Our robotics laboratory runs navigation experiments on campus walkways and writes its own software.
We need a wheeled research mobile robot that carries our laser scanner and satellite positioning set outdoors.

1. Quantity: one robot a year. It is a middle-priced product that our own workshop must be able to repair.
2. Ground: dry walkways with paving edges up to 12 mm and ramps up to 8 degrees. Speed is at least 1 m/s, on the ramps too.
3. Payload: 5 kg, a notebook computer on top.
4. Size: at most 750 mm wide, 900 mm long and 1,600 mm high. It must turn round in a corridor 1.2 m wide.
5. Mass: at most 60 kg without payload, so that two people can load it into a van.
6. Laser scanner (ours): 155 wide, 156 deep, 185 mm high, 4.5 kg, 24 V, 20 W. Each side has two M8 threads, 36 mm ahead of its rear face, 30 and 148 mm above its foot. Its beam must run level, 400 to 650 mm above the ground, with a free view of 180 degrees ahead.
7. Antenna (ours): 5/8-11 UNC socket, at least 1.1 m above the ground with nothing above it. Its receiver is 42 x 105 x 178 mm, with two M5 threads 80 mm apart in one side, 12 V, 4 W.
8. Endurance: two hours of driving on one charge.
9. Dead reckoning: distance travelled resolved to 1 mm.
10. Safety: a stop control must cut the drive and hold the robot on the ramp. Releasing it must not restart anything. A sudden stop or start on the ramp, in either direction, must not overturn the robot.
11. Changes: students must be able to add or move equipment with hand tools and without drilling the frame. There must be room for at least one more processor board later.

---

**What the ramp and the corridor ask for**

I start with mass. My target is 45 kg, but adding up the groups gives about 51 kg, so I size everything for 56 kg with the payload. On 8 degrees gravity pulls 56 × 9.81 × sin 8° = 76 N. Rolling at an assumed 3 % adds 16 N. On two tyres of 175 mm radius that is 92 × 0.175 / 2 = 8.1 Nm a wheel. Holding still needs 6.7 Nm.

Turning in 1.2 m rules out car-type steering. Two separately driven wheels turn the robot about the middle of their axle, and casters follow. The driven wheels go to the rear, 594 mm apart, with the scanner and batteries ahead of them. About three quarters of the weight then rests on the driven tyres.

One caster would need no springing to stay on the ground, but this robot is tall. With the centre of mass a quarter of the way forward, one central caster leaves 223 mm of support to each side there. Two casters 320 mm apart leave 263 mm. I take two. Four wheels on uneven paving then need springs, or one will hang in the air.

**Drive units that carry their own axles**

A 24 V, 80 W motor gives 0.195 Nm at 3,920 rpm. The wheel should turn at 60 rpm, which is 1.1 m/s, so I need 65:1. A planetary head of that ratio would see the full 20 Nm peak and the wheel's weight. I use a 14:1 head and a spur stage of 24 and 112 teeth, module 1.5. The wheel gets 0.195 × 65.3 × 0.82 = 10.4 Nm, and the head has to deliver only about 2.3 Nm, or 4.4 Nm at the peak. At the 20 Nm peak the tooth force is 20 / 0.084 = 238 N, about 39 MPa at the pinion's root. The pinion is C45 and the large gear is 7075, to be hard anodised, which the model doesn't show yet.

The 15 mm axle runs in two sealed 6202 bearings, 54.5 mm apart. The wheel's middle overhangs the outer one by 48.5 mm, so 206 N of wheel load puts 390 N on that bearing, which is little beside its static rating of about 3.7 kN. A cap holds the outer bearing and the inner one floats.

A spring-applied brake of 0.2 Nm on the motor gives 13 Nm at the wheel, nearly twice what the ramp needs. The 500-line encoder gives 32,667 lines per wheel turn, or 0.03 mm of travel each.

**Springing without winding up**

Coil springs would need dampers and pivots beside them. A rubber torsion element is spring, damper and pivot in one, and needs no seal. A single trailing arm would be simplest, but peak traction is 20 / 0.175 = 114 N at the floor, 334 mm below the pivot. That is 38 Nm on rubber that gives about 2 Nm a degree per wheel, so the arm would wind up 19 degrees. Two equal 110 mm arms carry the gear unit as a parallelogram instead. The same traction then twists them only about 2 degrees, and the motor stays level.

A buffer in a window of each arm stops it at 8.9 degrees either way, which gives 32 mm of wheel travel. In a hard turn, with a side force of half the wheel load, the pivots see 206 × 0.057 + 103 × 0.296 = 42 Nm. That is 21 Nm a pin, or 125 MPa in its 12 mm spigot, so the pins are hardened 42CrMo4.

Each caster hangs on an upright post between two pairs of 60 mm links, so its swivel axis stays vertical through 29 mm of travel. The upper pair is screwed to a smaller rubber element. It is twisted 12 degrees at rest and 27.5 at the buffer, against the 30 for which such elements are usually sold.

**A frame that students can change**

A welded frame would be stiff and cheap, but each new sensor would mean drilling. I use 40 mm slotted 6063 profile: two 560 mm rails, cross bars, and a rack 220 mm high at the rear. M8 screws in the bar ends hold it, each with a plate that keys the joint against twisting.

The scanner hangs ahead of the deck between two 3 mm plates, where nothing stands beside its beam. In a 3 g bump, 4.5 kg sitting 113 mm ahead of the front bar's edge makes 15 Nm. Each foot's M6 screw, 20 mm behind that edge, then sees 7.5 Nm / 20 mm = 375 N, or 19 MPa in its thread, which it holds easily. A 750 mm mast carries the antenna.

The notebook stands on a 3 mm acrylic lid that spans 160 mm between bars. With all 50 N on a strip 100 mm wide, the stress is about 13 MPa, or 40 in a 3 g bump; acrylic breaks near 70. Spread over a 320 mm notebook it is 4 MPa, below the 10 usual for lasting load. Lying loose, the notebook would slide: at peak torque the two wheels push with 228 N, of which its 5 kg need 228 × 5 / 56 = 20 N, and friction of an assumed 0.3 holds only 15 N. So a 25 mm webbing strap with a buckle crosses it, held at both ends by the lid's own screws. Pulled to 40 N over a notebook 320 mm wide and 30 mm high, it presses down with 48 N more, and friction then holds 29 N. That pressure lands on the notebook's edges, 20 mm from the side bars, where the lid hardly bends. The notebook rides closed.

**Power, stop and leads**

Driving on the level takes about 30 W, the scanner 20, logic 15, the brakes 12 and the receiver 4: 81 W in all. Two 12 V, 12 Ah lead blocks hold 288 Wh. They hang in a tray 166 mm ahead of the axle, to keep the casters down.

The latching stop button breaks a loop by which a relay holds itself. That drops the drives' relay, shuts the motor bridges and applies the brakes, while the processors keep running. A separate reset button must then be pressed. The backplane has five slots for three cards.

Motor leads hang in loops so that the suspension can move. The left loop passes close to its caster's sweep and must be tied exactly as routed; the clamps for that aren't in the model yet and must be added. The antenna's spare cable is coiled behind the scanner.

**Making one, and putting it together**

At one a year no tooling pays. Profiles are sawn and drilled. Brackets, arms and gear-case plates are milled from 6061, the plates from laser-cut blanks. Most sheet parts are laser-cut 5052, bent where needed. Pins, axles and hubs are turned. Wheels, gearmotors, rubber elements and bearings are bought.

The cross bars get their slot nuts on the bench. Their end screws then slide into the left rail's slot, and the right rail slides over the other ends. The rails take their own nuts from the front, and the rack is filled. The drive units are built on the bench and hung on their arms, each side followed by its leg. The battery tray comes in from the front, is lifted over four started screws and slides 17 mm forward onto them. It comes out the same way for service. Sensors and wiring come last.

**Check against the brief**

- Speed and ramp: met by calculation, 1.1 m/s at 10.4 Nm against 8.1 Nm needed.
- Paving edges of 12 mm: to be tested at full speed. Every ground wheel can rise 16 mm, of which the payload takes about 3 mm at the drive wheels. The 13 mm left is too close to 12 for an estimate: the springs' rate must be measured, and slimmer buffers fitted if travel is short. I expect a 20 mm drop to twist the leg elements briefly just past 30 degrees, which harder leg buffers must prevent. The casters are not made to hit kerbs.
- Payload: met by calculation, 5 kg, with the notebook closed and strapped to the lid.
- Size: met, 670 of 750 wide, 788 of 900 long to the stop button and 1,385 of 1,600 mm high.
- Turning: met, the scanner's front sweeps a circle of 1.01 m in the 1.2 m corridor.
- Mass: met, under the 60 kg limit at about 51 kg by my tally, which is over my own 45 kg target.
- Scanner: met for height and view, 523 mm up with a clear half circle. As first set, the beam is level only without payload: 5 kg on the rack tilts it up by an estimated 1 degree on the springs. It must then be set level with the side plates' M6 screws slackened, and again whenever that load changes: 0.6 mm of play at each of two screws 24 mm apart lets a plate tilt 2 × 0.6 / 24 = 0.05, or nearly 3 degrees, either way on its foot.
- Antenna: met, its underside is above 1.2 m where 1.1 is asked, with nothing over it. The receiver bolts to a rack post.
- Two hours: to be tested. The nominal capacity lasts 3.5 hours on the level, but lead blocks give less than that at this current.
- Dead reckoning: resolution met, 0.03 mm against 1 mm. The spur gears' play is 0.3 mm at the tread, and the planetary head's play on reversal is to be tested.
- Stop and hold: met by design, 13 Nm against 6.7 Nm.
- Overturning: to be tested. I estimate that the loaded robot's casters lift on 11 degrees even at rest, and a brisk start uphill or a stop in reverse lifts them sooner. Two small wheels under the tail, 40 mm off the floor, catch it at about 10 degrees of pitch. Before release I must work out whether they stop its swing on the ramp; if not, they must stand further astern. Forwards, it tips over the casters only at 3 × tan 11° = 0.58 of its weight, and peak torque gives 228 / 549 = 0.42.
- Changes: met, with slots along the frame and two spare card places. New nuts slide into the rails from their ends, once a cap is pulled; a cross bar must be loosened first.
- Repair: met for the running gear, which comes apart at screws, clips and pressed bushes; only the caster forks are welded.
- Price: not costed; parts and machining must be priced before release.

The rack is open and the gear units have only their bearings' lips as seals, so this is a dry-weather machine.

design.py (build123d, millimetres) builds the pieces and their assembly, and ends with product, the parts list, where each made piece names the folder of its shop programs. Its other words: bodies: what moves as one, the first standing still; joins: how the copies of a body hold; joints: a tree, each at 0 in the pose drawn; stops: copies that meet at the end of a range; loops: pins that close a linkage; couples: gears, screws, belts and cables; rolls: how it runs on the floor; cables: drawn only; order: each copy with the way it comes from, and how far; show: about six seconds of the product at work; along: threaded on before the wire is fixed; carries: the load of its use; yearly: how many are made in a year; spec: the ratings, loads, sizes and flows of such a product; drives: what moves each axis; tools: tool points with their payload. Part 1 of 3:

FILE: design.py
"""Yamabico YM2000: outdoor research robot with two sprung drive wheels, two sprung casters, a laser scanner and a GPS mast."""

from collections import defaultdict
from math import acos, asin, atan2, cos, degrees, hypot, pi, radians, sin, tan

from build123d import *


# The origin lies on the floor under the middle of the drive axle; the scanner looks toward -y.

# ---- Threads and fits
PITCH = {3: 0.5, 4: 0.7, 5: 0.8, 6: 1.0, 8: 1.25, 12: 1.75}
TAP_DRILL = {3: 2.5, 4: 3.3, 5: 4.2, 6: 5.0, 8: 6.8}
CLEAR = {3: 3.4, 4: 4.5, 5: 5.5, 6: 6.6, 8: 9.0}
CBORE_D, CBORE_DEPTH = 11, 6.5  # for M6 cap screws
CSK_D = 11.2  # for ISO 10642 M5
LEAD_IN, EDGE_BREAK, CENTRE_DEPTH = 0.5, 0.3, 3
PRESS, PLAY = 0.03, 0.04
DOWEL, DOWEL_SEAT = 6, 5.98  # m6 pins, pressed into the carriers and saddles
M6_TAP, COVER_TAP, AXLE_TAP, GUIDE_TAP = 13, 11, 14, 12  # depths of blind threads
# Every screw without a locknut goes in with medium threadlocker
# The M12 locknuts are tightened to 25 Nm and the legs' set screws to 3 Nm

# ---- Frame of 40 x 40 T-slot profile, slot 10, core for M8
PROFILE, PROFILE_R = 40, 2.5
HALF = PROFILE / 2
SLOT, LIP, SLOT_ROOM, SLOT_DEPTH, SLOT_FLOOR = 10, 4, 20, 12.5, 12
VOID, VOID_AT = 7.2, 15  # corner chambers
CORE_TAP, KEY_HOLE = 20, 7
TWIST_LOCK_T = 2  # a steel plate under every frame screw's head spreads its pull over the slot's lips and keys the bar
DECK_W, DECK_TOP, DECK_FRONT, DECK_REAR = 440, 390, -310, 250
DECK_Z, DECK_UNDER = DECK_TOP - HALF, DECK_TOP - PROFILE
RAIL_X, RAIL_L, CROSS_L = DECK_W / 2 - HALF, DECK_REAR - DECK_FRONT, DECK_W - 2 * PROFILE
NOSE_Y, MAST_Y, RACK_FRONT_Y, RACK_REAR_Y = CROSS_Y = (DECK_FRONT + HALF, -90, 30, DECK_REAR - HALF)
RACK_Y, RACK_SPAN = (RACK_FRONT_Y + RACK_REAR_Y) / 2, RACK_REAR_Y - RACK_FRONT_Y
RACK_H, CAP_T = 220, 4
RACK_TOP = DECK_TOP + RACK_H
RACK_Z, SIDE_BAR_L = RACK_TOP - HALF, RACK_SPAN - PROFILE
LID = (DECK_W - 2, RACK_SPAN + PROFILE - 2, 3)
LID_STRAP, BUCKLE_X, BUCKLE_W, BUCKLE_H = (DECK_W - 16, 25, 1.5), (80, 120), 32, 9  # holds the notebook
MAST_L = 750
MAST_TOP = DECK_TOP + MAST_L

# ---- Anti-tip wheels on a strut under the middle of the tail; they touch at 10 degrees of pitch
TAIL_D, TAIL_W, TAIL_BORE, TAIL_CLEAR = 80, 25, 12.3, 40
TAIL_Z = TAIL_CLEAR + TAIL_D / 2
TAIL_L = DECK_UNDER - TAIL_Z + HALF
TAIL_WASHER = (8.4, 24, 2)

# ---- Antenna on a 5/8"-11 UNC survey thread
ADAPTER_H, ADAPTER_WALL, ADAPTER_HOLE = 60, 5, 16.5
UNC_D, UNC_PITCH, UNC_L, UNC_AF, UNC_HEAD, UNC_NUT = 15.875, 2.309, 31.75, 23.8, 10.7, 9.5
SOCKET_H, BASE_D, BASE_T, FOOT_PCD, FOOT_H, SOCKET_TAP = 30, 102, 3, 90, 9, 20
DOME_STEPS = [(72, 0), (71, 45), (69.5, 46), (68.5, 70), (67, 71), (65, 111), (62.5, 115), (58, 116)]
DOME_H = 133
ANTENNA_Z = MAST_TOP + ADAPTER_H + UNC_NUT
DOME_Z = ANTENNA_Z + SOCKET_H + BASE_T + FOOT_H
COAX_AT = (26, 58)  # TNC socket under the dome
COAX_D, COIL_AT, COIL_TURNS, COIL_R, COIL_LAYER, COIL_PITCH = 5, (120, -88, 476), 8, 74, 7, 4.8  # the spare length of the antenna's cable

# ---- Scanner, SICK LMS200, with M8 side threads
SCAN_W, SCAN_D, SCAN_H, SCAN_BULGE = 155, 156, 185, 11
SCAN_FOOT, SCAN_HEAD, SCAN_COLUMN, SCAN_EYE = 10, 68, 46, -82
SCAN_Y, SCAN_Z = -348, 440
SCAN_BOLTS = [(-36, 30), (-36, 148)]
PLUG_X, PLUG_BAY = 22, (90, 40, 22)
LAMP_BAY = (52, 24, 25)
SCAN_SEAM, SEAM = -48, 0.8  # where the head's cover meets the rear housing
HOOD_POCKETS, HOOD_POCKET_D, HOOD_POCKET_Z = (62, (228, 312)), 10, 30  # radius and angles of the screws in the window's foot
SCAN_PLATE_T, SCAN_FOOT_T, SCAN_FOOT_L, SCAN_FOOT_W, SCAN_FOOT_H, SCAN_FOOT_HOLE = 3, 4, 116, 26, 115, 14
SCAN_PLATE = [(-266, 432), (-266, 500), (-338, 556), (-366, 612), (-398, 612), (-398, 446), (-380, 432)]
SCAN_JOINT_Z = (448, 472)
WOOD_X, WOOD_Y, WOOD_T, WOOD_SCREWS = (-110, -25), (-230, -66), 9, (-88, -47)
CLAMP_T, CLAMP_LOOP, CLAMP_BORE, CLAMP_X, CLAMP_Y, UNDER_CLAMPS_X = 1.6, (-13, 3.5), 5, 45, -63, (-84, -108)  # cable clamps
TIE_MOUNT_D, TIE_MOUNT_Z = 18, 408

# ---- GPS receiver
RECEIVER = (42, 105, 178)
RECEIVER_Y, RECEIVER_Z, RECEIVER_BOLTS = 12, 440, (470, 550)
RECEIVER_SEAL, RECEIVER_LID = 5, 2

# ---- Drive wheels, 3.00-8 tyres on 203 mm rims
TRACK, TYRE_D, TYRE_W, RIM_D = 594, 350, 76, 203
AXLE_Z = TYRE_D / 2
TREAD_DEPTH, TREAD_BLOCKS, TREAD_ROWS, TREAD_ROW = 3, 44, 7, 19
RIM_W, RIM_FLANGE_D, RIM_T = 66, 226, 2
WHEEL_PCD, HUB_PILOT = 70, 40

# ---- Gear case
MODULE, GEAR_TEETH, PINION_TEETH, BACKLASH = 1.5, 112, 24, 0.08
CENTRES = MODULE * (GEAR_TEETH + PINION_TEETH) / 2
MOTOR_ANGLE = 235  # from +y toward +z
MOTOR_X, MOTOR_PLATE_T, CASE_T, CARRIER_T, BLOCK_T, COVER_T = 188, 12, 20, 12, 22, 3
CASE_X = MOTOR_X + MOTOR_PLATE_T
CARRIER_X = CASE_X + CASE_T
BLOCK_X = CARRIER_X + CARRIER_T
COVER_X = BLOCK_X + BLOCK_T
CASE_R, LOBE_R, CASE_WALL = 98, 34, 11
CASE_PCR = CASE_R - CASE_WALL / 2
CASE_SCREWS = [(CASE_PCR * cos(radians(a)), CASE_PCR * sin(radians(a))) for a in range(60, 360, 60)] + [(92, 44), (92, -44)]
CASE_DOWELS = [(0, CASE_PCR), (0, -CASE_PCR)]
RELIEF_R, RELIEF_D, RELIEF_DEPTH, RELIEF_ANGLES = 55, 52, 9, range(60, 360, 60)
EAR_R, EAR_ROOT_R, CARRIER_BORE = 15, 50, 36
CARRIER_RELIEFS, CARRIER_RELIEF_D = [(y, z) for y in (-27, 27) for z in (-58, 58)], 44
BLOCK_WINDOWS, BLOCK_WINDOW_D = [(-46, z) for z in (-16, 16)], 26
BLOCK_Y, BLOCK_H = (-90, 45), 70
BLOCK_SCREWS = [(y, z) for y in (-70, 35) for z in (-24, 24)]
BLOCK_SLOT, BLOCK_HOLE = BLOCK_DOWELS = [(-70, 0), (36, 0)]
DOWEL_SLOT_L = 8  # the dowel by the bearing places the block; the far one stands in a slot and only keeps it from turning
COVER_D, COVER_PCD, SHOULDER_D = 58, 46, 30
AXLE_BEARING, SWIVEL_BEARING, CASTER_BEARING = (15, 21.4, 35, 11), (12, 17.1, 28, 8), (8, 12.5, 22, 7)  # 6202, 6001, 608: bore, inner ring, outside, width
AXLE_D, _, AXLE_SEAT, AXLE_SEAT_W = AXLE_BEARING
AXLE_X, COLLAR_D, AXLE_SPACER = MOTOR_X + 1, 20, 4.5
GEAR_X, GEAR_W, GEAR_L, GEAR_HUB = CASE_X + 4, 12, 24, 32
GEAR_HOLES, GEAR_HOLE_D, GEAR_HOLE_R = 6, 40, 50
PINION_X, PINION_W, SHAFT_D, SHAFT_KEY = CASE_X + 2, 14, 12, 4
KEY, KEY_DEPTH, GEAR_KEY_L, HUB_KEY_L = 5, 3, 20, 32  # DIN 6885 A
KEYWAY_TO, PINION_KEYWAY_TO = 9.8, 7.8
HUB_X, HUB_D, HUB_FLANGE_D, HUB_FLANGE_T = COVER_X + AXLE_SPACER, 36, 90, 12
HUB_FACE = TRACK / 2 - RIM_T - HUB_X
HUB_L = HUB_FACE + 8
COLLAR = (GEAR_X + GEAR_L - AXLE_X, COVER_X - AXLE_SEAT_W - AXLE_X)
AXLE_NECK = HUB_X + HUB_L - 4 - AXLE_X
AXLE_L, RELIEF_W, M12_ROOT = AXLE_NECK + 23, 3.5, 9.4
AXLE_KEYS = [(GEAR_X + GEAR_L / 2 - AXLE_X - 1, GEAR_KEY_L), (HUB_X + HUB_L / 2 - AXLE_X - 2, HUB_KEY_L)]
MOTOR_PILOT, MOTOR_PCD, GEARHEAD, MOTOR, ENCODER = 26, 40, (52, 44), (48, 62), (52, 28)
BRAKE_L = 14  # a spring-applied brake between motor and encoder
BRUSH_AT = 78

# ---- Wheel suspension on rubber torsion elements
BIG_ELEMENT, SMALL_ELEMENT = (32, 80, 18, 12, 6), (27, 40, 15, 10, 5)  # housing, length, core, hole pitch, thread
# The robot's weight loads each wheel element with 5 Nm and each leg element with 3.3 Nm; they are drawn twisted by that load
WHEEL_TWIST, LEG_TWIST = 5, -12
HOUSING_PLAY, FITTED = 0.4, 0.2  # over an element's housing, and over the screws in its core
CORE_PROUD, ELEMENT_R, ELEMENT_WALL, CORE_TAP_DEPTH, CORD_SQUEEZE = 2.5, 3, 2, 18, 0.4
ARM_PIVOTS_Y, ARM_PIVOT_Z = (-200, -25), DECK_UNDER - BIG_ELEMENT[0] / 2
ARM_L, ARM_DROP, ARM_T, ARM_BIG_R, ARM_X = 110, 20, 14, 20, BLOCK_X + 1.5
ARM_WINDOW_AT, ARM_WINDOW_D = 45, 28
ARM_RUN, ARM_FALL = cos(radians(ARM_DROP)), sin(radians(ARM_DROP))
EARS = [(y + ARM_L * ARM_RUN, ARM_PIVOT_Z - ARM_L * ARM_FALL - AXLE_Z) for y in ARM_PIVOTS_Y]
SADDLE_W, SADDLE_Y, SADDLE_Z, SADDLE_SCREW, SADDLE_HOLE = 38, (-43, 52), (-27, 15.5), 27, 8.4
# Two tongues in the rail's slot set each saddle square, a dowel sets it along the rail, and a stop under it sets the element across
TONGUE_W, TONGUE_H, TONGUE_FROM, SADDLE_DOWEL, DOWEL_REACH, DOWEL_DEPTH = SLOT - 0.1, 4, 38, 45, 16, 21
ELEMENT_X = ARM_X - CORE_PROUD - BIG_ELEMENT[1] / 2
SPRING_STOP_T, SPRING_STOP_W, SPRING_STOP_L, SPRING_STOP_H = 1.5, 24, 74, 14.3
SADDLE_STOP = (ARM_WINDOW_AT * ARM_RUN, -ARM_WINDOW_AT * ARM_FALL)
BUFFER_D, LEG_BUFFER_D, BUFFER_L = 14, 18, 25
ARM_SWING = round(degrees(2 * asin((ARM_WINDOW_D - BUFFER_D) / 4 / ARM_WINDOW_AT)), 1)
ARM_BUSH, LEG_BUSH = (18, 20, 14, 26), (8, 10, 12, 15)  # bore, outside, length, flange
BUSH_FLANGE = 1
JOURNAL_L, PIVOT_SPIGOT, PIVOT_NECK, PIVOT_L, PIVOT_AF, PIVOT_HEAD = 16, 12, CARRIER_T - 0.5, 32, 24, 6

# ---- Caster legs
LEG_X, LEG_Y, LEG_Z = 160, -278, 297
LINK_L, LINK_DROP, LINK_GAP, LINK_W, LINK_T, LINK_SPACER = 60, 10, 50, 20, 12, 5.3
LEG_W, LEG_DEPTH, LEG_H, LEG_CROWN, LEG_NOSE_R = 42, 44, 123, 14.4, 8
KNEE_Y, KNEE_Z = LEG_Y - LINK_L * cos(radians(LINK_DROP)), LEG_Z - LINK_L * sin(radians(LINK_DROP))
LEG_FOOT_Z = KNEE_Z + LEG_CROWN - LEG_H
UPPER_LINK_X = SMALL_ELEMENT[1] / 2 + CORE_PROUD
LOWER_LINK_X = UPPER_LINK_X + 5
PIN_D, CLIP_GROOVE, CLIP_T, PIN_END = LEG_BUSH[0] - PLAY, 6, 0.7, 3
LEG_PLATE_T, LEG_PLATE_X, LEG_PLATE_Y = 12, (-70, 54), (DECK_FRONT - LEG_Y, 33)
LEG_PLATE_BOLTS = [(-42, NOSE_Y - LEG_Y), (RAIL_X - LEG_X, NOSE_Y - LEG_Y), (RAIL_X - LEG_X, 20)]
BRACKET_TOP, BRACKET_JAW, BRACKET_NOSE, BRACKET_LIP = DECK_UNDER - LEG_PLATE_T - LEG_Z, -10.5, -29, -5.5
BRACKET = [(LEG_PLATE_Y[1], BRACKET_TOP), (BRACKET_NOSE, BRACKET_TOP), (BRACKET_NOSE, -36), (-12, -64), (14, -64), (LEG_PLATE_Y[1], -30)]
BRACKET_SCREWS = [(x, y) for x in (-13, 13) for y in (-3, 24)]
LEG_STOP = (-20, -29)  # the links meet the buffer within the rubber element's rated twist


def link_stop(rise):
    """How far a link swings from level before it meets the buffer, which lies that far above or below its pivot."""
    return degrees(atan2(rise, -LEG_STOP[0]) - asin((LINK_W + LEG_BUFFER_D) / 2 / hypot(rise, LEG_STOP[0])))


LEG_RANGE = [round(-LINK_DROP - link_stop(LINK_GAP + LEG_STOP[1]), 1), round(link_stop(-LEG_STOP[1]) - LINK_DROP, 1)]

# ---- Casters
CASTER_D, CASTER_W, CASTER_CENTRE_D, TRAIL, SWIVEL_ANGLES = 150, 30, 116, 45, (-13, -27)
FORK_T, CROWN_T, FORK_GAP, FORK_TOP, FORK_BACK, FORK_FRONT, FORK_EYE_R = 3, 5, 36, 160, 22, -44, 13
FORK_DROP = FORK_TOP - CASTER_D / 2
SWIVEL_SPACER = 4
HOUSING_Z, HOUSING_D, SPIGOT_D, SPIGOT_L, HOUSING_BORE = FORK_TOP + SWIVEL_SPACER, 44, 32, 26, 25
HOUSING_FLANGE = LEG_FOOT_Z - HOUSING_Z
HOUSING_L = HOUSING_FLANGE + SPIGOT_L
SWIVEL_SEAT = SWIVEL_BEARING[2] - 0.01  # M7
LOCK_Z, LOCK_GROOVE, LEG_BORE_DEPTH = 13, (30, 8), 49
STEM_D, STEM_AF, STEM_HEAD = SWIVEL_BEARING[0], 19, 6
STEM_NECK = CROWN_T + SWIVEL_SPACER + HOUSING_L + 0.5
STEM_L = STEM_NECK + 19

# ---- Turned spacers: bore, outside, length
AXLE_RING = (15.1, COLLAR_D, AXLE_SPACER)
LINK_RING = (8.2, 15, LINK_SPACER)
SWIVEL_RING = (12.1, 15.5, SWIVEL_SPACER)
SWIVEL_SLEEVE = (12.1, 15.5, HOUSING_L - 2 * SWIVEL_BEARING[3])
CASTER_RING = (8.1, 12, (FORK_GAP - CASTER_W) / 2)
CASTER_SLEEVE = (8.1, 12, CASTER_W - 2 * CASTER_BEARING[3])
TAIL_SLEEVE = (8.1, 12, TAIL_W + 1)

# ---- Batteries and their tray
BATTERY = (151, 98, 94)
TRAY_T, TRAY_W, TRAY_L, TRAY_Y, TRAY_Z, TRAY_LIP, PAD_T = 3, 149, 200, -166, 216, 22, 3
TRAY_BOLT_X, TRAY_EDGE, TRAY_SLIDE, KEYHOLE_D, TRAY_DROP = 40, 10, 17, 12, 22
TRAY_GRIP, TRAY_GRIP_AT, TRAY_WINDOW, TRAY_EAR = (84, 28), (-16, -20), (100, 56), 7
FOAM = (140, 14, 3)  # squeezed to 2 between the batteries and the tray, it takes up their 1 mm of scatter
FUSE_X, FUSE_Y, FUSE_D = 52, -30, 12
BATTERY_Z = TRAY_Z + TRAY_T + PAD_T
BATTERY_TOP = BATTERY_Z + BATTERY[2]
TERMINAL = (62, 32)
STRAP_W, STRAP_H, STRAP_HOLE, STRAP_TRAVEL = 30, 28, 17, 3

# ---- Rack sheet metal, card cage and boards
SHEET_T, PCB_T, STANDOFF_L, STANDOFF_D = 2, 1.6, 10, 4.2
CAGE_X, CAGE_Z, CARD, CARD_PITCH, CARD_SLOTS = -118, 480, (160, 100), 20.32, 5  # Eurocards, DIN 41612 B/2
GUIDE, GROOVE_W, GROOVE_DEPTH = (108, 172, 12), 2, 2.5
GUIDE_Z = CARD[1] / 2 - GROOVE_DEPTH + GUIDE[2] / 2 + 0.25
GUIDE_SIDE_Y, GUIDE_END_X = 60, 30.5
PLUG_RISE, PLUG_H = 2.6, 8.6  # IEC 60603-2 type B: the middle of the two rows over the card's face, and the shroud's height
SOCKET_X = [(k - (CARD_SLOTS - 1) / 2) * CARD_PITCH for k in range(CARD_SLOTS)]
GROOVE_X = [x - PLUG_RISE - PCB_T / 2 for x in SOCKET_X]
CAGE_FOOT_L, CAGE_FOOT_W, CAGE_FOOT_HOLE, CAGE_SKIRT, CAGE_H, CAGE_WINDOW = 230, 28, 17, 14, 155, (130, 76)
CAGE_FRONT = RACK_Y - GUIDE[1] / 2
BACKPLANE = (112, 150)
BACKPLANE_HOLES = [(i * GUIDE_END_X, j * GUIDE_Z) for i in (-1, 1) for j in (-1, 1)]
BACKPLANE_PORTS = {"left encoder": (-44, -67), "driver": (-22, -67), "right encoder": (0, -67), "scanner": (17, -67), "receiver": (31, -67), "supply": (46, -67)}
PLUG_AT, HOST_AT, MAIN_FUSE_AT = (5.3 - CARD[0] / 2, 0), (CARD[0] / 2 - 6.4, 15), (-44, 46)
POWER_BOARD, POWER_X, POWER_Y, POWER_Z = (190, 130), 70, 70, 490
POWER_PLATE, POWER_WINDOW, POWER_FOOT, POWER_BOLT_X = (200, 170), (150, 90), 58, 60
POWER_HOLES = [(i * 89, j * 59) for i in (-1, 0, 1) for j in (-1, 0, 1) if i or j]
POWER_PORTS = {"battery": (-76, 36), "driver": (36, 46), "stop": (-76, -4), "scanner": (-20, -52), "logic": (15, -52), "receiver": (60, -52)}
DRIVER, DRIVER_X, DRIVER_Z = (100, 76), -40, 288
DRIVER_HOLES = [(i * 45, j * 33) for i in (-1, 1) for j in (-1, 1)]
DRIVER_PORTS = {"left motor": (-22, -29), "right motor": (22, -29), "left brake": (-11, -31), "right brake": (33, -31), "supply": (-22, 29), "control": (20, 31)}
DRIVER_Y = TRAY_Y - TRAY_L / 2 - STANDOFF_L
PANEL, PANEL_X, PANEL_BOLT_X = (150, 125, 3), 95, 55
PANEL_PARTS = {"stop": (40, -58, 22), "switch": (-10, -50, 12), "fuse": (-50, -50, 12), "charger": (-30, -86, 12), "reset": (8, -90, 12)}  # across, below the bolts, thread


# ======== Sketches and features that several pieces share

def frame(origin, z=(0, 0, 1), x=None):
    """A place whose z axis points along z."""
    return Location(Plane(origin, x_dir=x or ((0, 1, 0) if z[0] else (1, 0, 0)), z_dir=z))


def polar(radius, angle):
    return radius * cos(radians(angle)), radius * sin(radians(angle))


def turned(point, angle):
    return polar(hypot(*point), degrees(atan2(point[1], point[0])) + angle)


def bolt_circle(pcd):
    return [polar(pcd / 2, 45 + 90 * k) for k in range(4)]


def polygon(points, radius=0, plane=Plane.XY):
    with BuildSketch() as sketch:
        with BuildLine():
            Polyline(*points, close=True)
        make_face()
        if radius:
            fillet(sketch.vertices(), radius)
    return plane * sketch.sketch


def section(points):
    """Half the section of a round piece, from (radius, z) points."""
    return polygon(points, plane=Plane.XZ)


def lever(big, small, length, angle=0):
    """Two round ends joined by their tangents; the big end lies on the origin."""
    lean = degrees(acos((big - small) / length))
    (bx, by), (sx, sy) = polar(big, lean), polar(small, lean)
    with BuildSketch() as sketch:
        with BuildLine():
            ThreePointArc((bx, by), (-big, 0), (bx, -by))
            Line((bx, -by), (length + sx, -sy))
            ThreePointArc((length + sx, -sy), (length + small, 0), (length + sx, sy))
            Line((length + sx, sy), (bx, by))
        make_face()
    return sketch.sketch.rotate(Axis.Z, angle)


def bent(path, thickness, plane):
    """Section of sheet bent at right angles along the middle line path; the inside radius is one thickness."""
    points = [Vector(*p) for p in path]
    ways = [(b - a).normalized() for a, b in zip(points, points[1:])]
    lefts = [Vector(-way.Y, way.X) * thickness / 2 for way in ways]
    mitres = [lefts[0], *[a + b for a, b in zip(lefts, lefts[1:])], lefts[-1]]
    with BuildSketch() as sketch:
        add(polygon([p + m for p, m in zip(points, mitres)] + [p - m for p, m in zip(points, mitres)][::-1]))
        for p, mitre, before, after in zip(points[1:], mitres[1:], ways, ways[1:]):
            inward = mitre * before.cross(after).Z
            for corner, radius in ((p + inward, thickness), (p - inward, 2 * thickness)):
                fillet(sketch.vertices().sort_by_distance(corner)[0], radius)
    return plane * sketch.sketch


def cut_edges(sheet, thickness):
    """The edges where a sheet piece's narrow cut faces meet its two sides."""
    sides = sheet.faces().filter_by(lambda face: 2 * face.area > thickness * sum(edge.length for edge in face.edges()))
    cut = set((sheet.faces() - sides).edges())
    return [edge for edge in sides.edges() if edge in cut]


def tap_drill_depth(d, depth):
    return depth + 3 * PITCH[d]


def tapped(d, depth):
    """A blind thread at each current location."""
    Hole(d / 2, depth)
    Hole(TAP_DRILL[d] / 2, tap_drill_depth(d, depth))


def seat(d, depth=None):
    """A bore with a lead-in at each current location."""
    Hole(d / 2, depth)
    Cone(d / 2, d / 2 + LEAD_IN, LEAD_IN, align=(Align.CENTER, Align.CENTER, Align.MAX), mode=Mode.SUBTRACT)


def rod(d, z0, z1, mode=Mode.ADD):
    with Locations((0, 0, (z0 + z1) / 2)):
        Cylinder(d / 2, z1 - z0, mode=mode)


def block(x, y, z, mode=Mode.ADD):
    with Locations((sum(x) / 2, sum(y) / 2, sum(z) / 2)):
        Box(abs(x[1] - x[0]), abs(y[1] - y[0]), abs(z[1] - z[0]), mode=mode)


def both(size):
    return -size / 2, size / 2


def hexagon(across, z=0):
    return polygon([polar(across / 2 / cos(pi / 6), 60 * k) for k in range(6)], plane=Plane.XY.offset(z))


def rounded(width, height, radius, z=0, centre=(0, 0)):
    corners = [(centre[0] + i * width / 2, centre[1] + j * height / 2) for i, j in ((1, 1), (-1, 1), (-1, -1), (1, -1))]
    return polygon(corners, radius, Plane.XY.offset(z))


# ======== Frame

def profile_outline():
    """Corner points of the T-slot section."""
    knee = HALF - SLOT_DEPTH + (SLOT_ROOM - SLOT_FLOOR) / 2
    slot = [(HALF, SLOT / 2), (HALF - LIP, SLOT / 2), (HALF - LIP, SLOT_ROOM / 2), (knee, SLOT_ROOM / 2), (HALF - SLOT_DEPTH, SLOT_FLOOR / 2)]
    side = [(x, -y) for x, y in slot] + slot[::-1] + [(HALF, HALF)]
    return [tuple(round(v, 3) for v in turned(p, 90 * k)) for k in range(4) for p in side]


def profile_section():
    with BuildSketch() as sketch:
        add(polygon(profile_outline()))
        fillet([v for v in sketch.vertices() if min(abs(v.X), abs(v.Y)) > HALF - 0.1], PROFILE_R)
        with GridLocations(2 * VOID_AT, 2 * VOID_AT, 2, 2):
            RectangleRounded(VOID, VOID, 1, mode=Mode.SUBTRACT)
        Circle(TAP_DRILL[8] / 2, mode=Mode.SUBTRACT)
    return sketch.sketch


# Length, tapped ends, cross holes as (place along the bar, direction, diameter), and the places of dowel holes
X, Y = (1, 0, 0), (0, 1, 0)
POST_HOLES = [(RACK_H - HALF, way, KEY_HOLE) for way in (X, Y)]
BARS = {
    "rail": (RAIL_L, (), [(y - DECK_FRONT, X, KEY_HOLE) for y in CROSS_Y] + [(y - DECK_FRONT, Y, KEY_HOLE) for y in (NOSE_Y, RACK_FRONT_Y, RACK_REAR_Y)],
             [y + SADDLE_DOWEL - DECK_FRONT for y in ARM_PIVOTS_Y]),
    "cross_bar": (CROSS_L, (0, 1), []),
    "mast_beam": (CROSS_L, (0, 1), [(CROSS_L / 2, Y, KEY_HOLE)]),
    "rack_post": (RACK_H, (0,), POST_HOLES),
    "receiver_post": (RACK_H, (0,), POST_HOLES + [(z - DECK_TOP, X, CLEAR[5]) for z in RECEIVER_BOLTS]),
    "side_bar": (SIDE_BAR_L, (0, 1), []),
    "mast": (MAST_L, (0, 1), []),
    "tail_strut": (TAIL_L, (0,), [(TAIL_L - HALF, X, CLEAR[8])]),
}


def bar(length, ends, holes, dowels=()):
    with BuildPart() as part:
        extrude(profile_section(), length)
        for end in ends:
            with Locations((0, 0, end * length)):
                Hole(8 / 2, CORE_TAP)
        for z, way, d in holes:
            with Locations(frame((0, 0, z), way)):
                Hole(d / 2, PROFILE)
        for z in dowels:
            with Locations(frame((0, HALF, z), Y)):
                Hole(DOWEL / 2, HALF)
    return part.part


def make_rail():
    return bar(*BARS["rail"])


def make_cross_bar():
    return bar(*BARS["cross_bar"])


def make_mast_beam():
    return bar(*BARS["mast_beam"])


def make_rack_post():
    return bar(*BARS["rack_post"])


def make_receiver_post():
    return bar(*BARS["receiver_post"])


def make_side_bar():
    return bar(*BARS["side_bar"])


def make_mast():
    return bar(*BARS["mast"])


def make_tail_strut():
    return bar(*BARS["tail_strut"])


def make_tail_wheel():
    edge = TAIL_W / 2
    half = [(TAIL_BORE / 2, edge), (11, edge), (14, 4), (26, 4), (29, edge), (TAIL_D / 2, edge)]
    with BuildPart() as part:
        revolve(section(half + [(r, -z) for r, z in half[::-1]]), Axis.Z)
        fillet(part.edges().filter_by(GeomType.CIRCLE).sort_by(SortBy.RADIUS)[-2:], 6)
    return part.part


def make_tail_sleeve():
    return ring(*TAIL_SLEEVE)


def make_end_cap():
    with BuildPart() as part:
        extrude(rounded(PROFILE, PROFILE, PROFILE_R), CAP_T)
        fillet(part.edges().group_by(Axis.Z)[-1], 1)
        rod(TAP_DRILL[8] + PRESS, -8, 0)
    return part.part


def make_slot_nut(d):
    """Lies under the lips of a slot that runs along x; z = 0 is the profile's face. A sprung ball on the slot's floor keeps it where it is put."""
    with BuildPart() as part:
        block(both(20), both(17), (-LIP - 5, -LIP))
        block(both(20), both(SLOT - 0.4), (-LIP, -1))
        with Locations((7, 0, 2.5 - SLOT_DEPTH)):
            Sphere(2.5)
        Hole(d / 2)
    return part.part


def make_twist_lock():
    """Lies under the screw's head in a slot that runs along x; its lugs stand in the slots of the bar that ends at z = 0."""
    with BuildPart() as part:
        block(both(PROFILE - 1), both(18), (LIP, LIP + TWIST_LOCK_T))
        for side in (-1, 1):
            block((side * (HALF - 3.5), side * (HALF - 0.5)), both(SLOT - 0.2), (-6, LIP))
        Hole(8.4 / 2)
    return part.part


def make_cable_clamp():
    with BuildPart() as part:
        block((CLAMP_LOOP[0], 7), both(12), (0, CLAMP_T))
        with Locations(frame((CLAMP_LOOP[0], 0, CLAMP_LOOP[1]), Y)):
            Cylinder(CLAMP_LOOP[1], 12)
            Hole(CLAMP_BORE / 2)
        Hole(CLEAR[6] / 2)
    return part.part


def make_tie_mount():
    with BuildPart() as part:
        rod(TIE_MOUNT_D, 0, 1.5)
        block(both(8), both(6), (1.5, 4.5))
        block(both(4), both(6), (1.5, 3.2), Mode.SUBTRACT)
    return part.part


# ======== Antenna, scanner and receiver

def make_antenna_adapter():
    with BuildPart() as part:
        with BuildSketch(Plane.XZ):
            Rectangle(PROFILE, ADAPTER_H)
            Rectangle(PROFILE - 2 * ADAPTER_WALL, ADAPTER_H - 2 * ADAPTER_WALL, mode=Mode.SUBTRACT)
        extrude(amount=HALF, both=True)
        rod(ADAPTER_HOLE, 0, ADAPTER_H, Mode.SUBTRACT)
        rod(CLEAR[8], -ADAPTER_H, 0, Mode.SUBTRACT)
    return part.part


def make_antenna_bolt():
    """The adapter's walls keep the square head from turning."""
    with BuildPart() as part:
        block(both(UNC_AF), both(UNC_AF), (0, UNC_HEAD))
        chamfer(part.edges().group_by(Axis.Z)[-1], 1.5)
        rod(UNC_D, -UNC_L, 0)
    return part.part


def make_antenna_base():
    with BuildPart() as part:
        extrude(hexagon(UNC_AF), SOCKET_H)
        rod(BASE_D, SOCKET_H, SOCKET_H + BASE_T)
        rod(UNC_D, 0, SOCKET_TAP, Mode.SUBTRACT)
        with Locations(*bolt_circle(FOOT_PCD)):
            rod(8, SOCKET_H - 2.5, SOCKET_H)
    return part.part


def make_antenna_dome():
    with BuildPart() as part:
        with BuildSketch(Plane.XZ):
            with BuildLine():
                Polyline((0, DOME_H), (0, 0), *DOME_STEPS)
                TangentArc((0, DOME_H), DOME_STEPS[-1], tangent=(1, 0))
            make_face()
        revolve(axis=Axis.Z)
        with Locations(*bolt_circle(FOOT_PCD)):
            rod(12, -FOOT_H, 0)
        with Locations(COAX_AT):
            rod(11, -FOOT_H, 0)
    return part.part


def scanner_plan(z):
    with BuildSketch(Plane.XY.offset(z)) as sketch:
        with BuildLine():
            edge = SCAN_BULGE - SCAN_D
            Polyline((-SCAN_W / 2, edge), (-SCAN_W / 2, 0), (SCAN_W / 2, 0), (SCAN_W / 2, edge))
            ThreePointArc((SCAN_W / 2, edge), (0, -SCAN_D), (-SCAN_W / 2, edge))
        make_face()
        fillet(sketch.vertices(), 3)
    return sketch.sketch


def make_scanner():
    chin = SCAN_H - SCAN_HEAD
    with BuildPart() as part:
        extrude(scanner_plan(0), SCAN_H)
        fillet(part.edges().group_by(Axis.Z)[-1], 2)
        with BuildSketch(Plane.YZ) as throat:
            add(polygon([(-SCAN_COLUMN, SCAN_FOOT), (-SCAN_COLUMN, chin), (-2 * SCAN_D, chin), (-2 * SCAN_D, SCAN_FOOT)]))
            fillet(throat.vertices().group_by(Axis.X)[-1].sort_by(Axis.Y)[0], 22)
        extrude(amount=SCAN_W, both=True, mode=Mode.SUBTRACT)
        block(both(SCAN_W - 6), (-SCAN_D, -SCAN_COLUMN), (SCAN_FOOT, chin), Mode.SUBTRACT)
        block(both(PLUG_BAY[0]), (-PLUG_BAY[1], 0), (SCAN_H - PLUG_BAY[2], SCAN_H), Mode.SUBTRACT)
        block(both(LAMP_BAY[0]), (-SCAN_D, LAMP_BAY[1] - SCAN_D), (SCAN_H - LAMP_BAY[2], SCAN_H), Mode.SUBTRACT)
        seam = (SCAN_SEAM - SEAM, SCAN_SEAM)
        block(both(SCAN_W), seam, (SCAN_H - SEAM, SCAN_H), Mode.SUBTRACT)
        for side in (-1, 1):
            block((side * (SCAN_W / 2 - SEAM), side * SCAN_W), seam, (chin, SCAN_H), Mode.SUBTRACT)
            block((side * (SCAN_W / 2 - 0.6), side * SCAN_W), (-136, -72), (chin + 20, SCAN_H - 8), Mode.SUBTRACT)  # seat of the rating plate
            with Locations(*[frame((side * SCAN_W / 2, y, z), (side, 0, 0)) for y, z in SCAN_BOLTS]):
                Hole(8 / 2, 12)
        with Locations((0, SCAN_EYE)):
            rod(10, chin, chin + 25, Mode.SUBTRACT)
    return part.part


def make_scanner_window():
    chin = SCAN_H - SCAN_HEAD
    with BuildPart() as part:
        with BuildSketch(Plane.XZ) as hood:
            add(polygon([(0, SCAN_FOOT), (70, SCAN_FOOT), (70, 36), (55, 38), (55, 50), (51, 50), (62, chin - 12), (65, chin - 12), (65, chin), (56, chin), (45, 50), (0, 50)]))
            fillet([v for v in hood.vertices() if v.X == 70 and v.Y == 36], 10)
        revolve(axis=Axis.Z)
        for side in (-1, 1):
            block((side * 50, side * (SCAN_W / 2 - 3.5)), (20, -SCAN_COLUMN - SCAN_EYE), (SCAN_FOOT, chin))
        block(both(SCAN_W), (-SCAN_COLUMN - SCAN_EYE, SCAN_D), (0, SCAN_H), Mode.SUBTRACT)
        with Locations(*[polar(HOOD_POCKETS[0], angle) for angle in HOOD_POCKETS[1]]):
            rod(HOOD_POCKET_D, HOOD_POCKET_Z - 3, HOOD_POCKET_Z + 10, Mode.SUBTRACT)
            rod(6, HOOD_POCKET_Z - 3, HOOD_POCKET_Z)  # screw heads
    return part.part


def make_scanner_mirror():
    # The rotor with its 45 degree mirror
    with BuildPart() as part:
        rod(56, -62, -3)
        split(bisect_by=Plane((0, 0, -34), z_dir=(0, 1, 1)), keep=Keep.TOP)
        rod(10 - PLAY, -3, 25)
    return part.part


def make_scanner_display():
    with BuildPart() as part:
        extrude(rounded(LAMP_BAY[0], LAMP_BAY[1] - 3, 1, centre=(0, (3 - LAMP_BAY[1]) / 2)), LAMP_BAY[2] - 2)
        chamfer(part.edges().filter_by(Axis.X).group_by(Axis.Z)[-1].sort_by(Axis.Y)[0], 0.8)
        block(both(LAMP_BAY[0] - 8), (3 - LAMP_BAY[1], 4 - LAMP_BAY[1]), (3, LAMP_BAY[2] - 6), Mode.SUBTRACT)  # the pane lies back in its rim
        with Locations(*[(x, -9, LAMP_BAY[2] - 3) for x in (-12, 0, 12)], *[(x, 5 - LAMP_BAY[1], 10) for x in (-12, 0, 12)]):
            Sphere(2.5)
    return part.part


def make_scanner_plug():
    with BuildPart() as part:
        extrude(rounded(2 * PLUG_X - 1, PLUG_BAY[1], 3), PLUG_BAY[2] - 3)
        extrude(hexagon(20, PLUG_BAY[2] - 3), 16)
        rod(17, PLUG_BAY[2], PLUG_BAY[2] + 22)
        fillet(part.edges().group_by(Axis.Z)[-1], 4)
        with Locations((-16, -14), (16, 14)):
            rod(5.5, 0, PLUG_BAY[2] - 1)
    return part.part


def make_scanner_plate():
    with BuildPart() as part:
        extrude(polygon(SCAN_PLATE, 5), SCAN_PLATE_T, dir=(0, 0, 1))
        with Locations(*[(SCAN_Y + y, SCAN_Z + z) for y, z in SCAN_BOLTS]):
            Hole(CLEAR[8] / 2)
        with Locations(*[(NOSE_Y, z) for z in SCAN_JOINT_Z]):
            Hole(CLEAR[6] / 2)
    return part.part


def angle_section(width, height, t):
    """An angle with its heel on the origin, in the xz plane."""
    return bent([(width, t / 2), (t / 2, t / 2), (t / 2, height)], t, Plane.XZ)


def make_scanner_foot():
    with BuildPart() as part:
        extrude(angle_section(SCAN_FOOT_W, SCAN_FOOT_H, SCAN_FOOT_T), SCAN_FOOT_L / 2, both=True)
        edge = [(SCAN_FOOT_L / 2, 0), (SCAN_FOOT_L / 2, 16), (20, SCAN_FOOT_H)]
        extrude(polygon(edge + [(-y, z) for y, z in edge[::-1]], plane=Plane.YZ), SCAN_FOOT_W, both=True, mode=Mode.INTERSECT)
        with Locations((SCAN_FOOT_HOLE, 0), *[frame((0, 0, z - DECK_TOP), X) for z in SCAN_JOINT_Z]):
            Hole(CLEAR[6] / 2, 2 * SCAN_FOOT_T)
    return part.part


def make_cable_board():
    with BuildPart() as part:
        block(WOOD_X, WOOD_Y, (0, WOOD_T))
        fillet(part.edges().filter_by(Axis.Z), 2)
        with Locations(*[(x, MAST_Y) for x in WOOD_SCREWS]):
            Hole(CLEAR[6] / 2)
    return part.part


RECEIVER_BODY = RECEIVER[2] - RECEIVER_SEAL - RECEIVER_LID
RECEIVER_THREADS = [(-RECEIVER[0] / 2, RACK_FRONT_Y - RECEIVER_Y - RECEIVER[1] / 2, z - RECEIVER_Z) for z in RECEIVER_BOLTS]
RECEIVER_PORTS = {"antenna": -25, "data": 5, "supply": 32}  # underneath


def make_receiver():
    with BuildPart() as part:
        extrude(rounded(*RECEIVER[:2], 3), RECEIVER_BODY)
        with Locations(*[frame(p, (-1, 0, 0)) for p in RECEIVER_THREADS]):
            Hole(5 / 2, 10)
        with Locations(*[(0, y) for y in RECEIVER_PORTS.values()]):
            rod(12, -8, 0)
    return part.part


def receiver_fittings(mode):
    """The serial socket and four screws that stand through the receiver's lid."""
    top = RECEIVER_SEAL + RECEIVER_LID
    extrude(rounded(11, 32, 3, RECEIVER_SEAL, (-4, -4)), RECEIVER_LID + 4, mode=mode)
    with GridLocations(RECEIVER[0] - 10, RECEIVER[1] - 10, 2, 2):
        rod(5.5, RECEIVER_SEAL, top + 2, mode)


def make_receiver_bezel():
    with BuildPart() as part:
        extrude(rounded(*RECEIVER[:2], 3), RECEIVER_SEAL)
        receiver_fittings(Mode.ADD)
    return part.part


def make_receiver_lid():
    with BuildPart() as part:
        extrude(rounded(RECEIVER[0] - 1, RECEIVER[1] - 1, 3, RECEIVER_SEAL), RECEIVER_LID)
        receiver_fittings(Mode.SUBTRACT)
    return part.part


# ======== Drive

def gear_outline(teeth):
    """20 degree involute teeth, the first centred on +x."""
    pitch = MODULE * teeth / 2
    base, root, tip = pitch * cos(radians(20)), pitch - 1.25 * MODULE, pitch + MODULE

    def half(r):
        pressure = acos(min(base / r, 1))
        return degrees((pi * MODULE / 2 - BACKLASH) / 2 / pitch + tan(radians(20)) - radians(20) - tan(pressure) + pressure)

    start, step = max(base, root), 360 / teeth
    with BuildLine() as tooth:
        for way in (-1, 1):
            ThreePointArc(*[polar(r, way * half(r)) for r in (start, (start + tip) / 2, tip)])
            if base > root:
                Line(polar(root, way * half(root)), polar(base, way * half(base)))
        ThreePointArc(polar(tip, -half(tip)), polar(tip, 0), polar(tip, half(tip)))
        ThreePointArc(polar(root, half(root)), polar(root, step / 2), polar(root, step - half(root)))
    return Face(Wire([edge.rotate(Axis.Z, k * step) for k in range(teeth) for edge in tooth.edges()]))


def keyed_bore(d, length, key, reach):
    with Locations((0, 0, length), frame((0, 0, 0), (0, 0, -1))):
        seat(d)
    block((0, reach), both(key), (0, length), Mode.SUBTRACT)


def make_gear():
    with BuildPart() as part:
        extrude(gear_outline(GEAR_TEETH), GEAR_W, dir=(0, 0, 1))
        rod(GEAR_HUB, GEAR_W, GEAR_L)
        keyed_bore(AXLE_D, GEAR_L, KEY, KEYWAY_TO)
        with PolarLocations(GEAR_HOLE_R, GEAR_HOLES):
            Hole(GEAR_HOLE_D / 2)
    return part.part


def make_pinion():
    with BuildPart() as part:
        extrude(gear_outline(PINION_TEETH), PINION_W, dir=(0, 0, 1))
        keyed_bore(SHAFT_D, PINION_W, SHAFT_KEY, PINION_KEYWAY_TO)
    return part.part


def threaded_end(neck, end):
    """Section points of an M12 end with its relief and centre hole."""
    return [(M12_ROOT / 2, neck), (M12_ROOT / 2, neck + RELIEF_W), (6, neck + RELIEF_W), (6, end - 1.3), (M12_ROOT / 2, end), (CENTRE_DEPTH * tan(pi / 6), end), (0, end - CENTRE_DEPTH)]


def make_axle():
    r, c = AXLE_D / 2, LEAD_IN
    with BuildPart() as part:
        revolve(section([(0, 0), (r - c, 0), (r, c), (r, COLLAR[0]), (COLLAR_D / 2, COLLAR[0]), (COLLAR_D / 2, COLLAR[1]), (r, COLLAR[1]),
                         (r, AXLE_NECK - c), (r - c, AXLE_NECK), *threaded_end(AXLE_NECK, AXLE_L)]), Axis.Z)
        tapped(6, AXLE_TAP)
        with BuildSketch(Plane.YZ.offset(r - KEY_DEPTH)):
            for z, length in AXLE_KEYS:
                with Locations((0, z)):
                    SlotOverall(length, KEY, rotation=90)
        extrude(amount=KEY, mode=Mode.SUBTRACT)
    return part.part


def make_key(length):
    with BuildPart() as part:
        with BuildSketch():
            SlotOverall(length, KEY)
        extrude(amount=KEY)
    return part.part


def make_hub():
    c, pilot, back = LEAD_IN, (HUB_PILOT - PLAY) / 2, HUB_FACE - HUB_FLANGE_T
    with BuildPart() as part:
        revolve(section([(0, 0), (HUB_D / 2 - c, 0), (HUB_D / 2, c), (HUB_D / 2, back), (HUB_FLANGE_D / 2, back), (HUB_FLANGE_D / 2, HUB_FACE),
                         (pilot, HUB_FACE), (pilot, HUB_L - c), (pilot - c, HUB_L), (0, HUB_L)]), Axis.Z)
        keyed_bore(AXLE_D, HUB_L, KEY, KEYWAY_TO)
        with Locations(*bolt_circle(WHEEL_PCD)):
            Hole(8 / 2)
    return part.part


def ring(bore, outside, length):
    with BuildPart() as part:
        rod(outside, 0, length)
        Hole(bore / 2)
    return part.part


def make_axle_spacer():
    return ring(*AXLE_RING)


def case_outline(angle=0):
    return lever(CASE_R, LOBE_R, CENTRES, angle)


def case_room():
    return lever(CASE_R - CASE_WALL, LOBE_R - CASE_WALL, CENTRES)


def make_gear_case():
    with BuildPart() as part:
        extrude(case_outline(), CASE_T, dir=(0, 0, 1))
        extrude(case_room(), CASE_T, both=True, mode=Mode.SUBTRACT)
        with Locations(*CASE_SCREWS):
            Hole(CLEAR[5] / 2)
        with Locations(*CASE_DOWELS):
            Hole(DOWEL / 2)
    return part.part


MOTOR_SCREWS = [(CENTRES + x, y) for x, y in bolt_circle(MOTOR_PCD)]
RELIEFS = [polar(RELIEF_R, a) for a in RELIEF_ANGLES]


def make_motor_plate():
    with BuildPart() as part:
        extrude(case_outline(), MOTOR_PLATE_T, dir=(0, 0, 1))
        with Locations(Plane.XY.offset(MOTOR_PLATE_T)):
            seat(AXLE_SEAT)
            with Locations((CENTRES, 0)):
                Hole(MOTOR_PILOT / 2)
            with Locations(*MOTOR_SCREWS):
                CounterSinkHole(CLEAR[5] / 2, CSK_D / 2, counter_sink_angle=90)
            with Locations(*RELIEFS):
                Hole(RELIEF_D / 2, RELIEF_DEPTH)
        with Locations(*CASE_SCREWS):
            Hole(CLEAR[5] / 2)
        with Locations(*CASE_DOWELS):
            Hole(DOWEL / 2)
    return part.part


CARRIER_SCREWS = [turned(p, MOTOR_ANGLE) for p in CASE_SCREWS]
CARRIER_DOWELS = [turned(p, MOTOR_ANGLE) for p in CASE_DOWELS] + BLOCK_DOWELS


def carrier_outline():
    with BuildSketch() as sketch:
        add(case_outline(MOTOR_ANGLE))
        for y, z in EARS:
            add(lever(EAR_ROOT_R, EAR_R, hypot(y, z), degrees(atan2(z, y))))
        fillet([v for v in sketch.vertices() if abs(hypot(v.X, v.Y) - CASE_R) < 0.01 and v.Y > CASE_R / 3], 12)
    return sketch.sketch


def make_carrier():
    with BuildPart() as part:
        extrude(carrier_outline(), CARRIER_T, dir=(0, 0, 1))
        Hole(CARRIER_BORE / 2)
        for d, points in ((5, CARRIER_SCREWS), (6, BLOCK_SCREWS), (DOWEL_SEAT, CARRIER_DOWELS)):
            with Locations(*points):
                Hole(d / 2)
        with Locations(*[(*p, CARRIER_T) for p in EARS], *[frame((*p, 0), (0, 0, -1)) for p in EARS]):
            seat(PIVOT_SPIGOT)
        with Locations(*[(*p, CARRIER_T) for p in CARRIER_RELIEFS]):
            Hole(CARRIER_RELIEF_D / 2, RELIEF_DEPTH)
    return part.part

def block_outline():
    return rounded(BLOCK_Y[1] - BLOCK_Y[0], BLOCK_H, 2, centre=(sum(BLOCK_Y) / 2, 0))


def dowel_slot():
    with BuildSketch() as sketch:
        with Locations(BLOCK_SLOT):
            SlotOverall(DOWEL_SLOT_L, DOWEL)
    return sketch.sketch


def make_bearing_block():
    with BuildPart() as part:
        extrude(block_outline(), BLOCK_T)
        Hole(SHOULDER_D / 2)
        with Locations(Plane.XY.offset(BLOCK_T)):
            seat(AXLE_SEAT, AXLE_SEAT_W)
            with Locations(*BLOCK_SCREWS):
                CounterBoreHole(CLEAR[6] / 2, CBORE_D / 2, CBORE_DEPTH)
            with Locations(*bolt_circle(COVER_PCD)):
                tapped(4, COVER_TAP)
        with Locations(BLOCK_HOLE):
            Hole(DOWEL / 2)
        extrude(dowel_slot(), BLOCK_T, mode=Mode.SUBTRACT)
        with Locations(*BLOCK_WINDOWS):
            Hole(BLOCK_WINDOW_D / 2)
    return part.part


def make_bearing_cap():
    with BuildPart() as part:
        rod(COVER_D, 0, COVER_T)
        Hole(SHOULDER_D / 2)
        with Locations(*bolt_circle(COVER_PCD)):
            Hole(CLEAR[4] / 2)
    return part.part


MOTOR_END = -GEARHEAD[1] - MOTOR[1]


def make_gearmotor():
    with BuildPart() as part:
        rod(GEARHEAD[0], -GEARHEAD[1], 0)
        rod(MOTOR[0], MOTOR_END, -GEARHEAD[1])
        rod(MOTOR[0] + 3, -BRUSH_AT - 12, -BRUSH_AT + 12)
        rod(MOTOR_PILOT - PLAY, 0, 3)
        with Locations(frame((0, 0, -BRUSH_AT), X), frame((0, 0, -BRUSH_AT), Y)):
            Cylinder(7, MOTOR[0] + 12)  # brush caps
        Hole(SHAFT_D / 2, 25)
        with Locations(*bolt_circle(MOTOR_PCD)):
            Hole(5 / 2, 11)
    return part.part


SHAFT_SHOULDER = PINION_X - MOTOR_X
SHAFT_END = SHAFT_SHOULDER + PINION_W - 0.5


def make_gearmotor_shaft():
    with BuildPart() as part:
        rod(SHAFT_D - PLAY, -24.5, SHAFT_END)
        rod(16, 3.2, SHAFT_SHOULDER)
        block((0, SHAFT_D / 2 + 1.5), both(SHAFT_KEY), (SHAFT_SHOULDER + 1, SHAFT_END - 1))
        with Locations((0, 0, SHAFT_END)):
            Hole(4 / 2, 11)
    return part.part


def make_motor_brake():
    with BuildPart() as part:
        rod(MOTOR[0], -BRAKE_L, 0)
        chamfer(part.edges().filter_by(GeomType.CIRCLE), LEAD_IN)
    return part.part


def make_encoder():
    with BuildPart() as part:
        rod(ENCODER[0], -ENCODER[1], -4)
        fillet(part.edges().sort_by(Axis.Z)[0], 4)
        rod(40, -4, 0)
        block((0, ENCODER[0] / 2 + 6), both(16), (-20, -9))  # socket
    return part.part


TUBE_R = TYRE_W / 2
CROWN_R = TYRE_D / 2 - TUBE_R
BEAD_X = RIM_W / 2 - RIM_T


def crown(radius, angle):
    return CROWN_R + radius * cos(radians(angle)), radius * sin(radians(angle))


def make_tyre():
    carcass, wall = TUBE_R - TREAD_DEPTH, 4
    with BuildPart() as part:
        with BuildSketch(Plane.XZ):
            with BuildLine():
                Polyline(crown(carcass, 90), (RIM_FLANGE_D / 2 + 1, BEAD_X), (RIM_D / 2, BEAD_X), (RIM_D / 2, BEAD_X - 6), crown(carcass - wall, 90))
                mirror(about=Plane.XZ)
                for r in (carcass, carcass - wall):
                    ThreePointArc(crown(r, 90), crown(r, 0), crown(r, -90))
            make_face()
        revolve(axis=Axis.Z)
        blocks, step = [], 360 / TREAD_BLOCKS
        for row in range(TREAD_ROWS):
            middle, half = (row - (TREAD_ROWS - 1) / 2) * TREAD_ROW, 0.4 * TREAD_ROW
            with BuildSketch(Plane.XZ, mode=Mode.PRIVATE) as rib:
                with BuildLine():
                    ThreePointArc(*[crown(TUBE_R, middle + k * half) for k in (-1, 0, 1)])
                    Polyline(crown(TUBE_R, middle + half), crown(carcass - 1, middle + half), crown(carcass - 1, middle - half), crown(TUBE_R, middle - half))
                make_face()
            one = revolve(rib.sketch, Axis.Z, 0.8 * step, mode=Mode.PRIVATE)
            blocks += [one.rotate(Axis.Z, (k + row % 2 / 2 - 0.4) * step) for k in range(TREAD_BLOCKS)]
        add(blocks)
    return part.part


def make_rim():
    """Two steel pressings back to back, with the valve."""
    seat_r, t = RIM_D / 2, RIM_T
    half = [(HUB_PILOT / 2, t), (seat_r - 22, t), (seat_r - t, 12), (seat_r - t, BEAD_X + t), (RIM_FLANGE_D / 2 - 3, BEAD_X + t), (RIM_FLANGE_D / 2 - 1, BEAD_X + t + 3),
            (RIM_FLANGE_D / 2 + 1, BEAD_X + t + 3), (RIM_FLANGE_D / 2 - 1, BEAD_X), (seat_r, BEAD_X), (seat_r, 10.5)]
    with BuildPart() as part:
        revolve(section(half + [(seat_r - 21, 0)] + [(r, -z) for r, z in half[::-1]]), Axis.Z)
        with Locations(*bolt_circle(WHEEL_PCD)):
            Hole(CLEAR[8] / 2)
        with Locations(frame((seat_r - 12, 0, 6), (-0.5, 0, 1), Y)):
            rod(8, 0, 26)
    return part.part


def make_inner_tube():
    # Inside the tyre
    with BuildPart() as part:
        with BuildSketch(Plane.XZ):
            for wall, mode in ((0, Mode.ADD), (1.2, Mode.SUBTRACT)):
                r = TUBE_R - TREAD_DEPTH - 4 - wall
                with BuildLine():
                    ThreePointArc(crown(r, 90), crown(r, 0), crown(r, -90))
                    Polyline(crown(r, 90), (RIM_D / 2 + wall, BEAD_X - 6 - wall), (RIM_D / 2 + wall, 6 + wall - BEAD_X), crown(r, -90))
                make_face(mode=mode)
        revolve(axis=Axis.Z)
    return part.part


# ======== Suspension and legs

def element_room(size):
    return rounded(size - 2 * ELEMENT_WALL, size - 2 * ELEMENT_WALL, ELEMENT_R - ELEMENT_WALL)


def element_housing(size, length, core, pitch, thread):
    with BuildPart() as part:
        extrude(rounded(size, size, ELEMENT_R), length / 2, both=True)
        extrude(element_room(size), length / 2, both=True, mode=Mode.SUBTRACT)
    return part.part


def element_cord(size, length, core, pitch, thread, twist):
    # One of four rubber cords, squeezed between a corner of the housing and a face of the core
    radius = ((size / 2 - ELEMENT_WALL) * 2 ** 0.5 - core / 2) / (1 + 2 ** 0.5)
    with BuildPart() as part:
        with BuildSketch():
            with Locations(polar(core / 2 + radius, 45 + twist / 2)):
                Circle(1.2 * radius)
            add(element_room(size), mode=Mode.INTERSECT)
            Rectangle(core - 2 * CORD_SQUEEZE, size, rotation=45 + twist, mode=Mode.SUBTRACT)
        extrude(amount=length / 2 - 1, both=True)
    return part.part


def element_holes(pitch, slope):
    return [polar(pitch / 2, slope + k) for k in (0, 180)]


ARM_HOLES = element_holes(BIG_ELEMENT[3], ARM_DROP + WHEEL_TWIST)
LINK_HOLES = element_holes(SMALL_ELEMENT[3], LEG_TWIST - LINK_DROP)


def element_core(size, length, core, pitch, thread, twist):
    """Unloaded, the square core stands on a corner; its tapped holes lie on a diagonal."""
    end = length / 2 + CORE_PROUD
    with BuildPart() as part:
        with BuildSketch():
            RectangleRounded(core, core, 1.5, rotation=45 + twist)
        extrude(amount=end, both=True)
        with Locations(*[(x, y, z) for x, y in element_holes(pitch, twist) for z in (-end, end)]):
            Hole(thread / 2, CORE_TAP_DEPTH)
    return part.part


def make_saddle():
    """x runs along the rail and z across it; the notch is shallower than the element, so that the screws squeeze it."""
    size, top = BIG_ELEMENT[0], SADDLE_Z[1]
    with BuildPart() as part:
        block(SADDLE_Y, SADDLE_Z, both(SADDLE_W))
        for ends in ((SADDLE_Y[0], -TONGUE_FROM), (TONGUE_FROM, SADDLE_Y[1])):
            block(ends, (top, top + TONGUE_H), both(TONGUE_W))
        block(both(size + HOUSING_PLAY), both(size), both(SADDLE_W), Mode.SUBTRACT)
        with Locations(*[frame((x, 0, 0), Y) for x in (-SADDLE_SCREW, SADDLE_SCREW)]):
            Hole(SADDLE_HOLE / 2)
        with Locations(frame((SADDLE_DOWEL, top + TONGUE_H, 0), Y)):
            Hole(DOWEL_SEAT / 2, DOWEL_DEPTH)
        with Locations(*[frame((*SADDLE_STOP, side * SADDLE_W / 2), (0, 0, side)) for side in (-1, 1)]):
            tapped(6, M6_TAP)
    return part.part


def make_spring_stop():
    """Lies under the saddle's screws, with x pointing inward; the element's housing lies between its two lips."""
    t = SPRING_STOP_T
    outer, inner = (RAIL_X - ELEMENT_X + x for x in both(BIG_ELEMENT[1] + HOUSING_PLAY + t))
    with BuildPart() as part:
        extrude(rounded(SPRING_STOP_W, SPRING_STOP_L, 4), t)
        extrude(bent([(outer, SPRING_STOP_H), (outer, t / 2), (inner, t / 2), (inner, SPRING_STOP_H)], t, Plane.XZ), SPRING_STOP_W / 2, both=True)
        with Locations((0, -SADDLE_SCREW), (0, SADDLE_SCREW)):
            Hole(SADDLE_HOLE / 2)
    return part.part


def arm_outline():
    return lever(ARM_BIG_R, EAR_R, ARM_L)


def make_swing_arm():
    with BuildPart() as part:
        extrude(arm_outline(), ARM_T, dir=(0, 0, 1))
        with Locations(*ARM_HOLES):
            Hole((6 + FITTED) / 2)
        with Locations((ARM_WINDOW_AT, 0)):
            Hole(ARM_WINDOW_D / 2)
        with Locations(frame((ARM_L, 0, 0), (0, 0, -1)), (ARM_L, 0, ARM_T)):
            seat(ARM_BUSH[1])
    return part.part


def make_bush(bore, outside, length, flange):
    with BuildPart() as part:
        rod(outside + PRESS, -length, 0)
        rod(flange, 0, BUSH_FLANGE)
        Hole(bore / 2)
    return part.part


def make_buffer(d):
    return ring(6.2, d, BUFFER_L)


def make_pivot_pin():
    """z = 0 is the shoulder that the locknut draws against the carrier."""
    r, spigot, c = (ARM_BUSH[0] - PLAY) / 2, (PIVOT_SPIGOT - PLAY) / 2, LEAD_IN
    with BuildPart() as part:
        revolve(section([(0, -JOURNAL_L), (r, -JOURNAL_L), (r, -c), (r - c, 0), (spigot, 0), (spigot, PIVOT_NECK), *threaded_end(PIVOT_NECK, PIVOT_L)]), Axis.Z)
        extrude(hexagon(PIVOT_AF, -JOURNAL_L - PIVOT_HEAD), PIVOT_HEAD)
    return part.part


def leg_plate_outline(side):
    return rounded(LEG_PLATE_X[1] - LEG_PLATE_X[0], LEG_PLATE_Y[1] - LEG_PLATE_Y[0], 2, centre=(side * sum(LEG_PLATE_X) / 2, sum(LEG_PLATE_Y) / 2))


def make_right_leg_plate():
    with BuildPart() as part:
        extrude(leg_plate_outline(1), LEG_PLATE_T)
        with Locations(*LEG_PLATE_BOLTS):
            Hole(CLEAR[8] / 2)
        with Locations(*[(x, y, LEG_PLATE_T) for x, y in BRACKET_SCREWS]):
            CounterBoreHole(CLEAR[6] / 2, CBORE_D / 2, CBORE_DEPTH)
    return part.part


def make_left_leg_plate():
    return mirror(make_right_leg_plate(), Plane.YZ)


def bracket_outline():
    with BuildSketch() as sketch:
        add(polygon(BRACKET))
        fillet([v for v in sketch.vertices() if v.Y < 0], 10)
    return sketch.sketch


def bush_bore(*point):
    with Locations(*[frame((*point, side * LEG_W / 2), (0, 0, side)) for side in (-1, 1)]):
        seat(LEG_BUSH[1])


def element_seat():
    size = SMALL_ELEMENT[0] + HOUSING_PLAY
    return rounded(size, size, ELEMENT_R - 0.2, centre=(HOUSING_PLAY / 2, HOUSING_PLAY / 2))
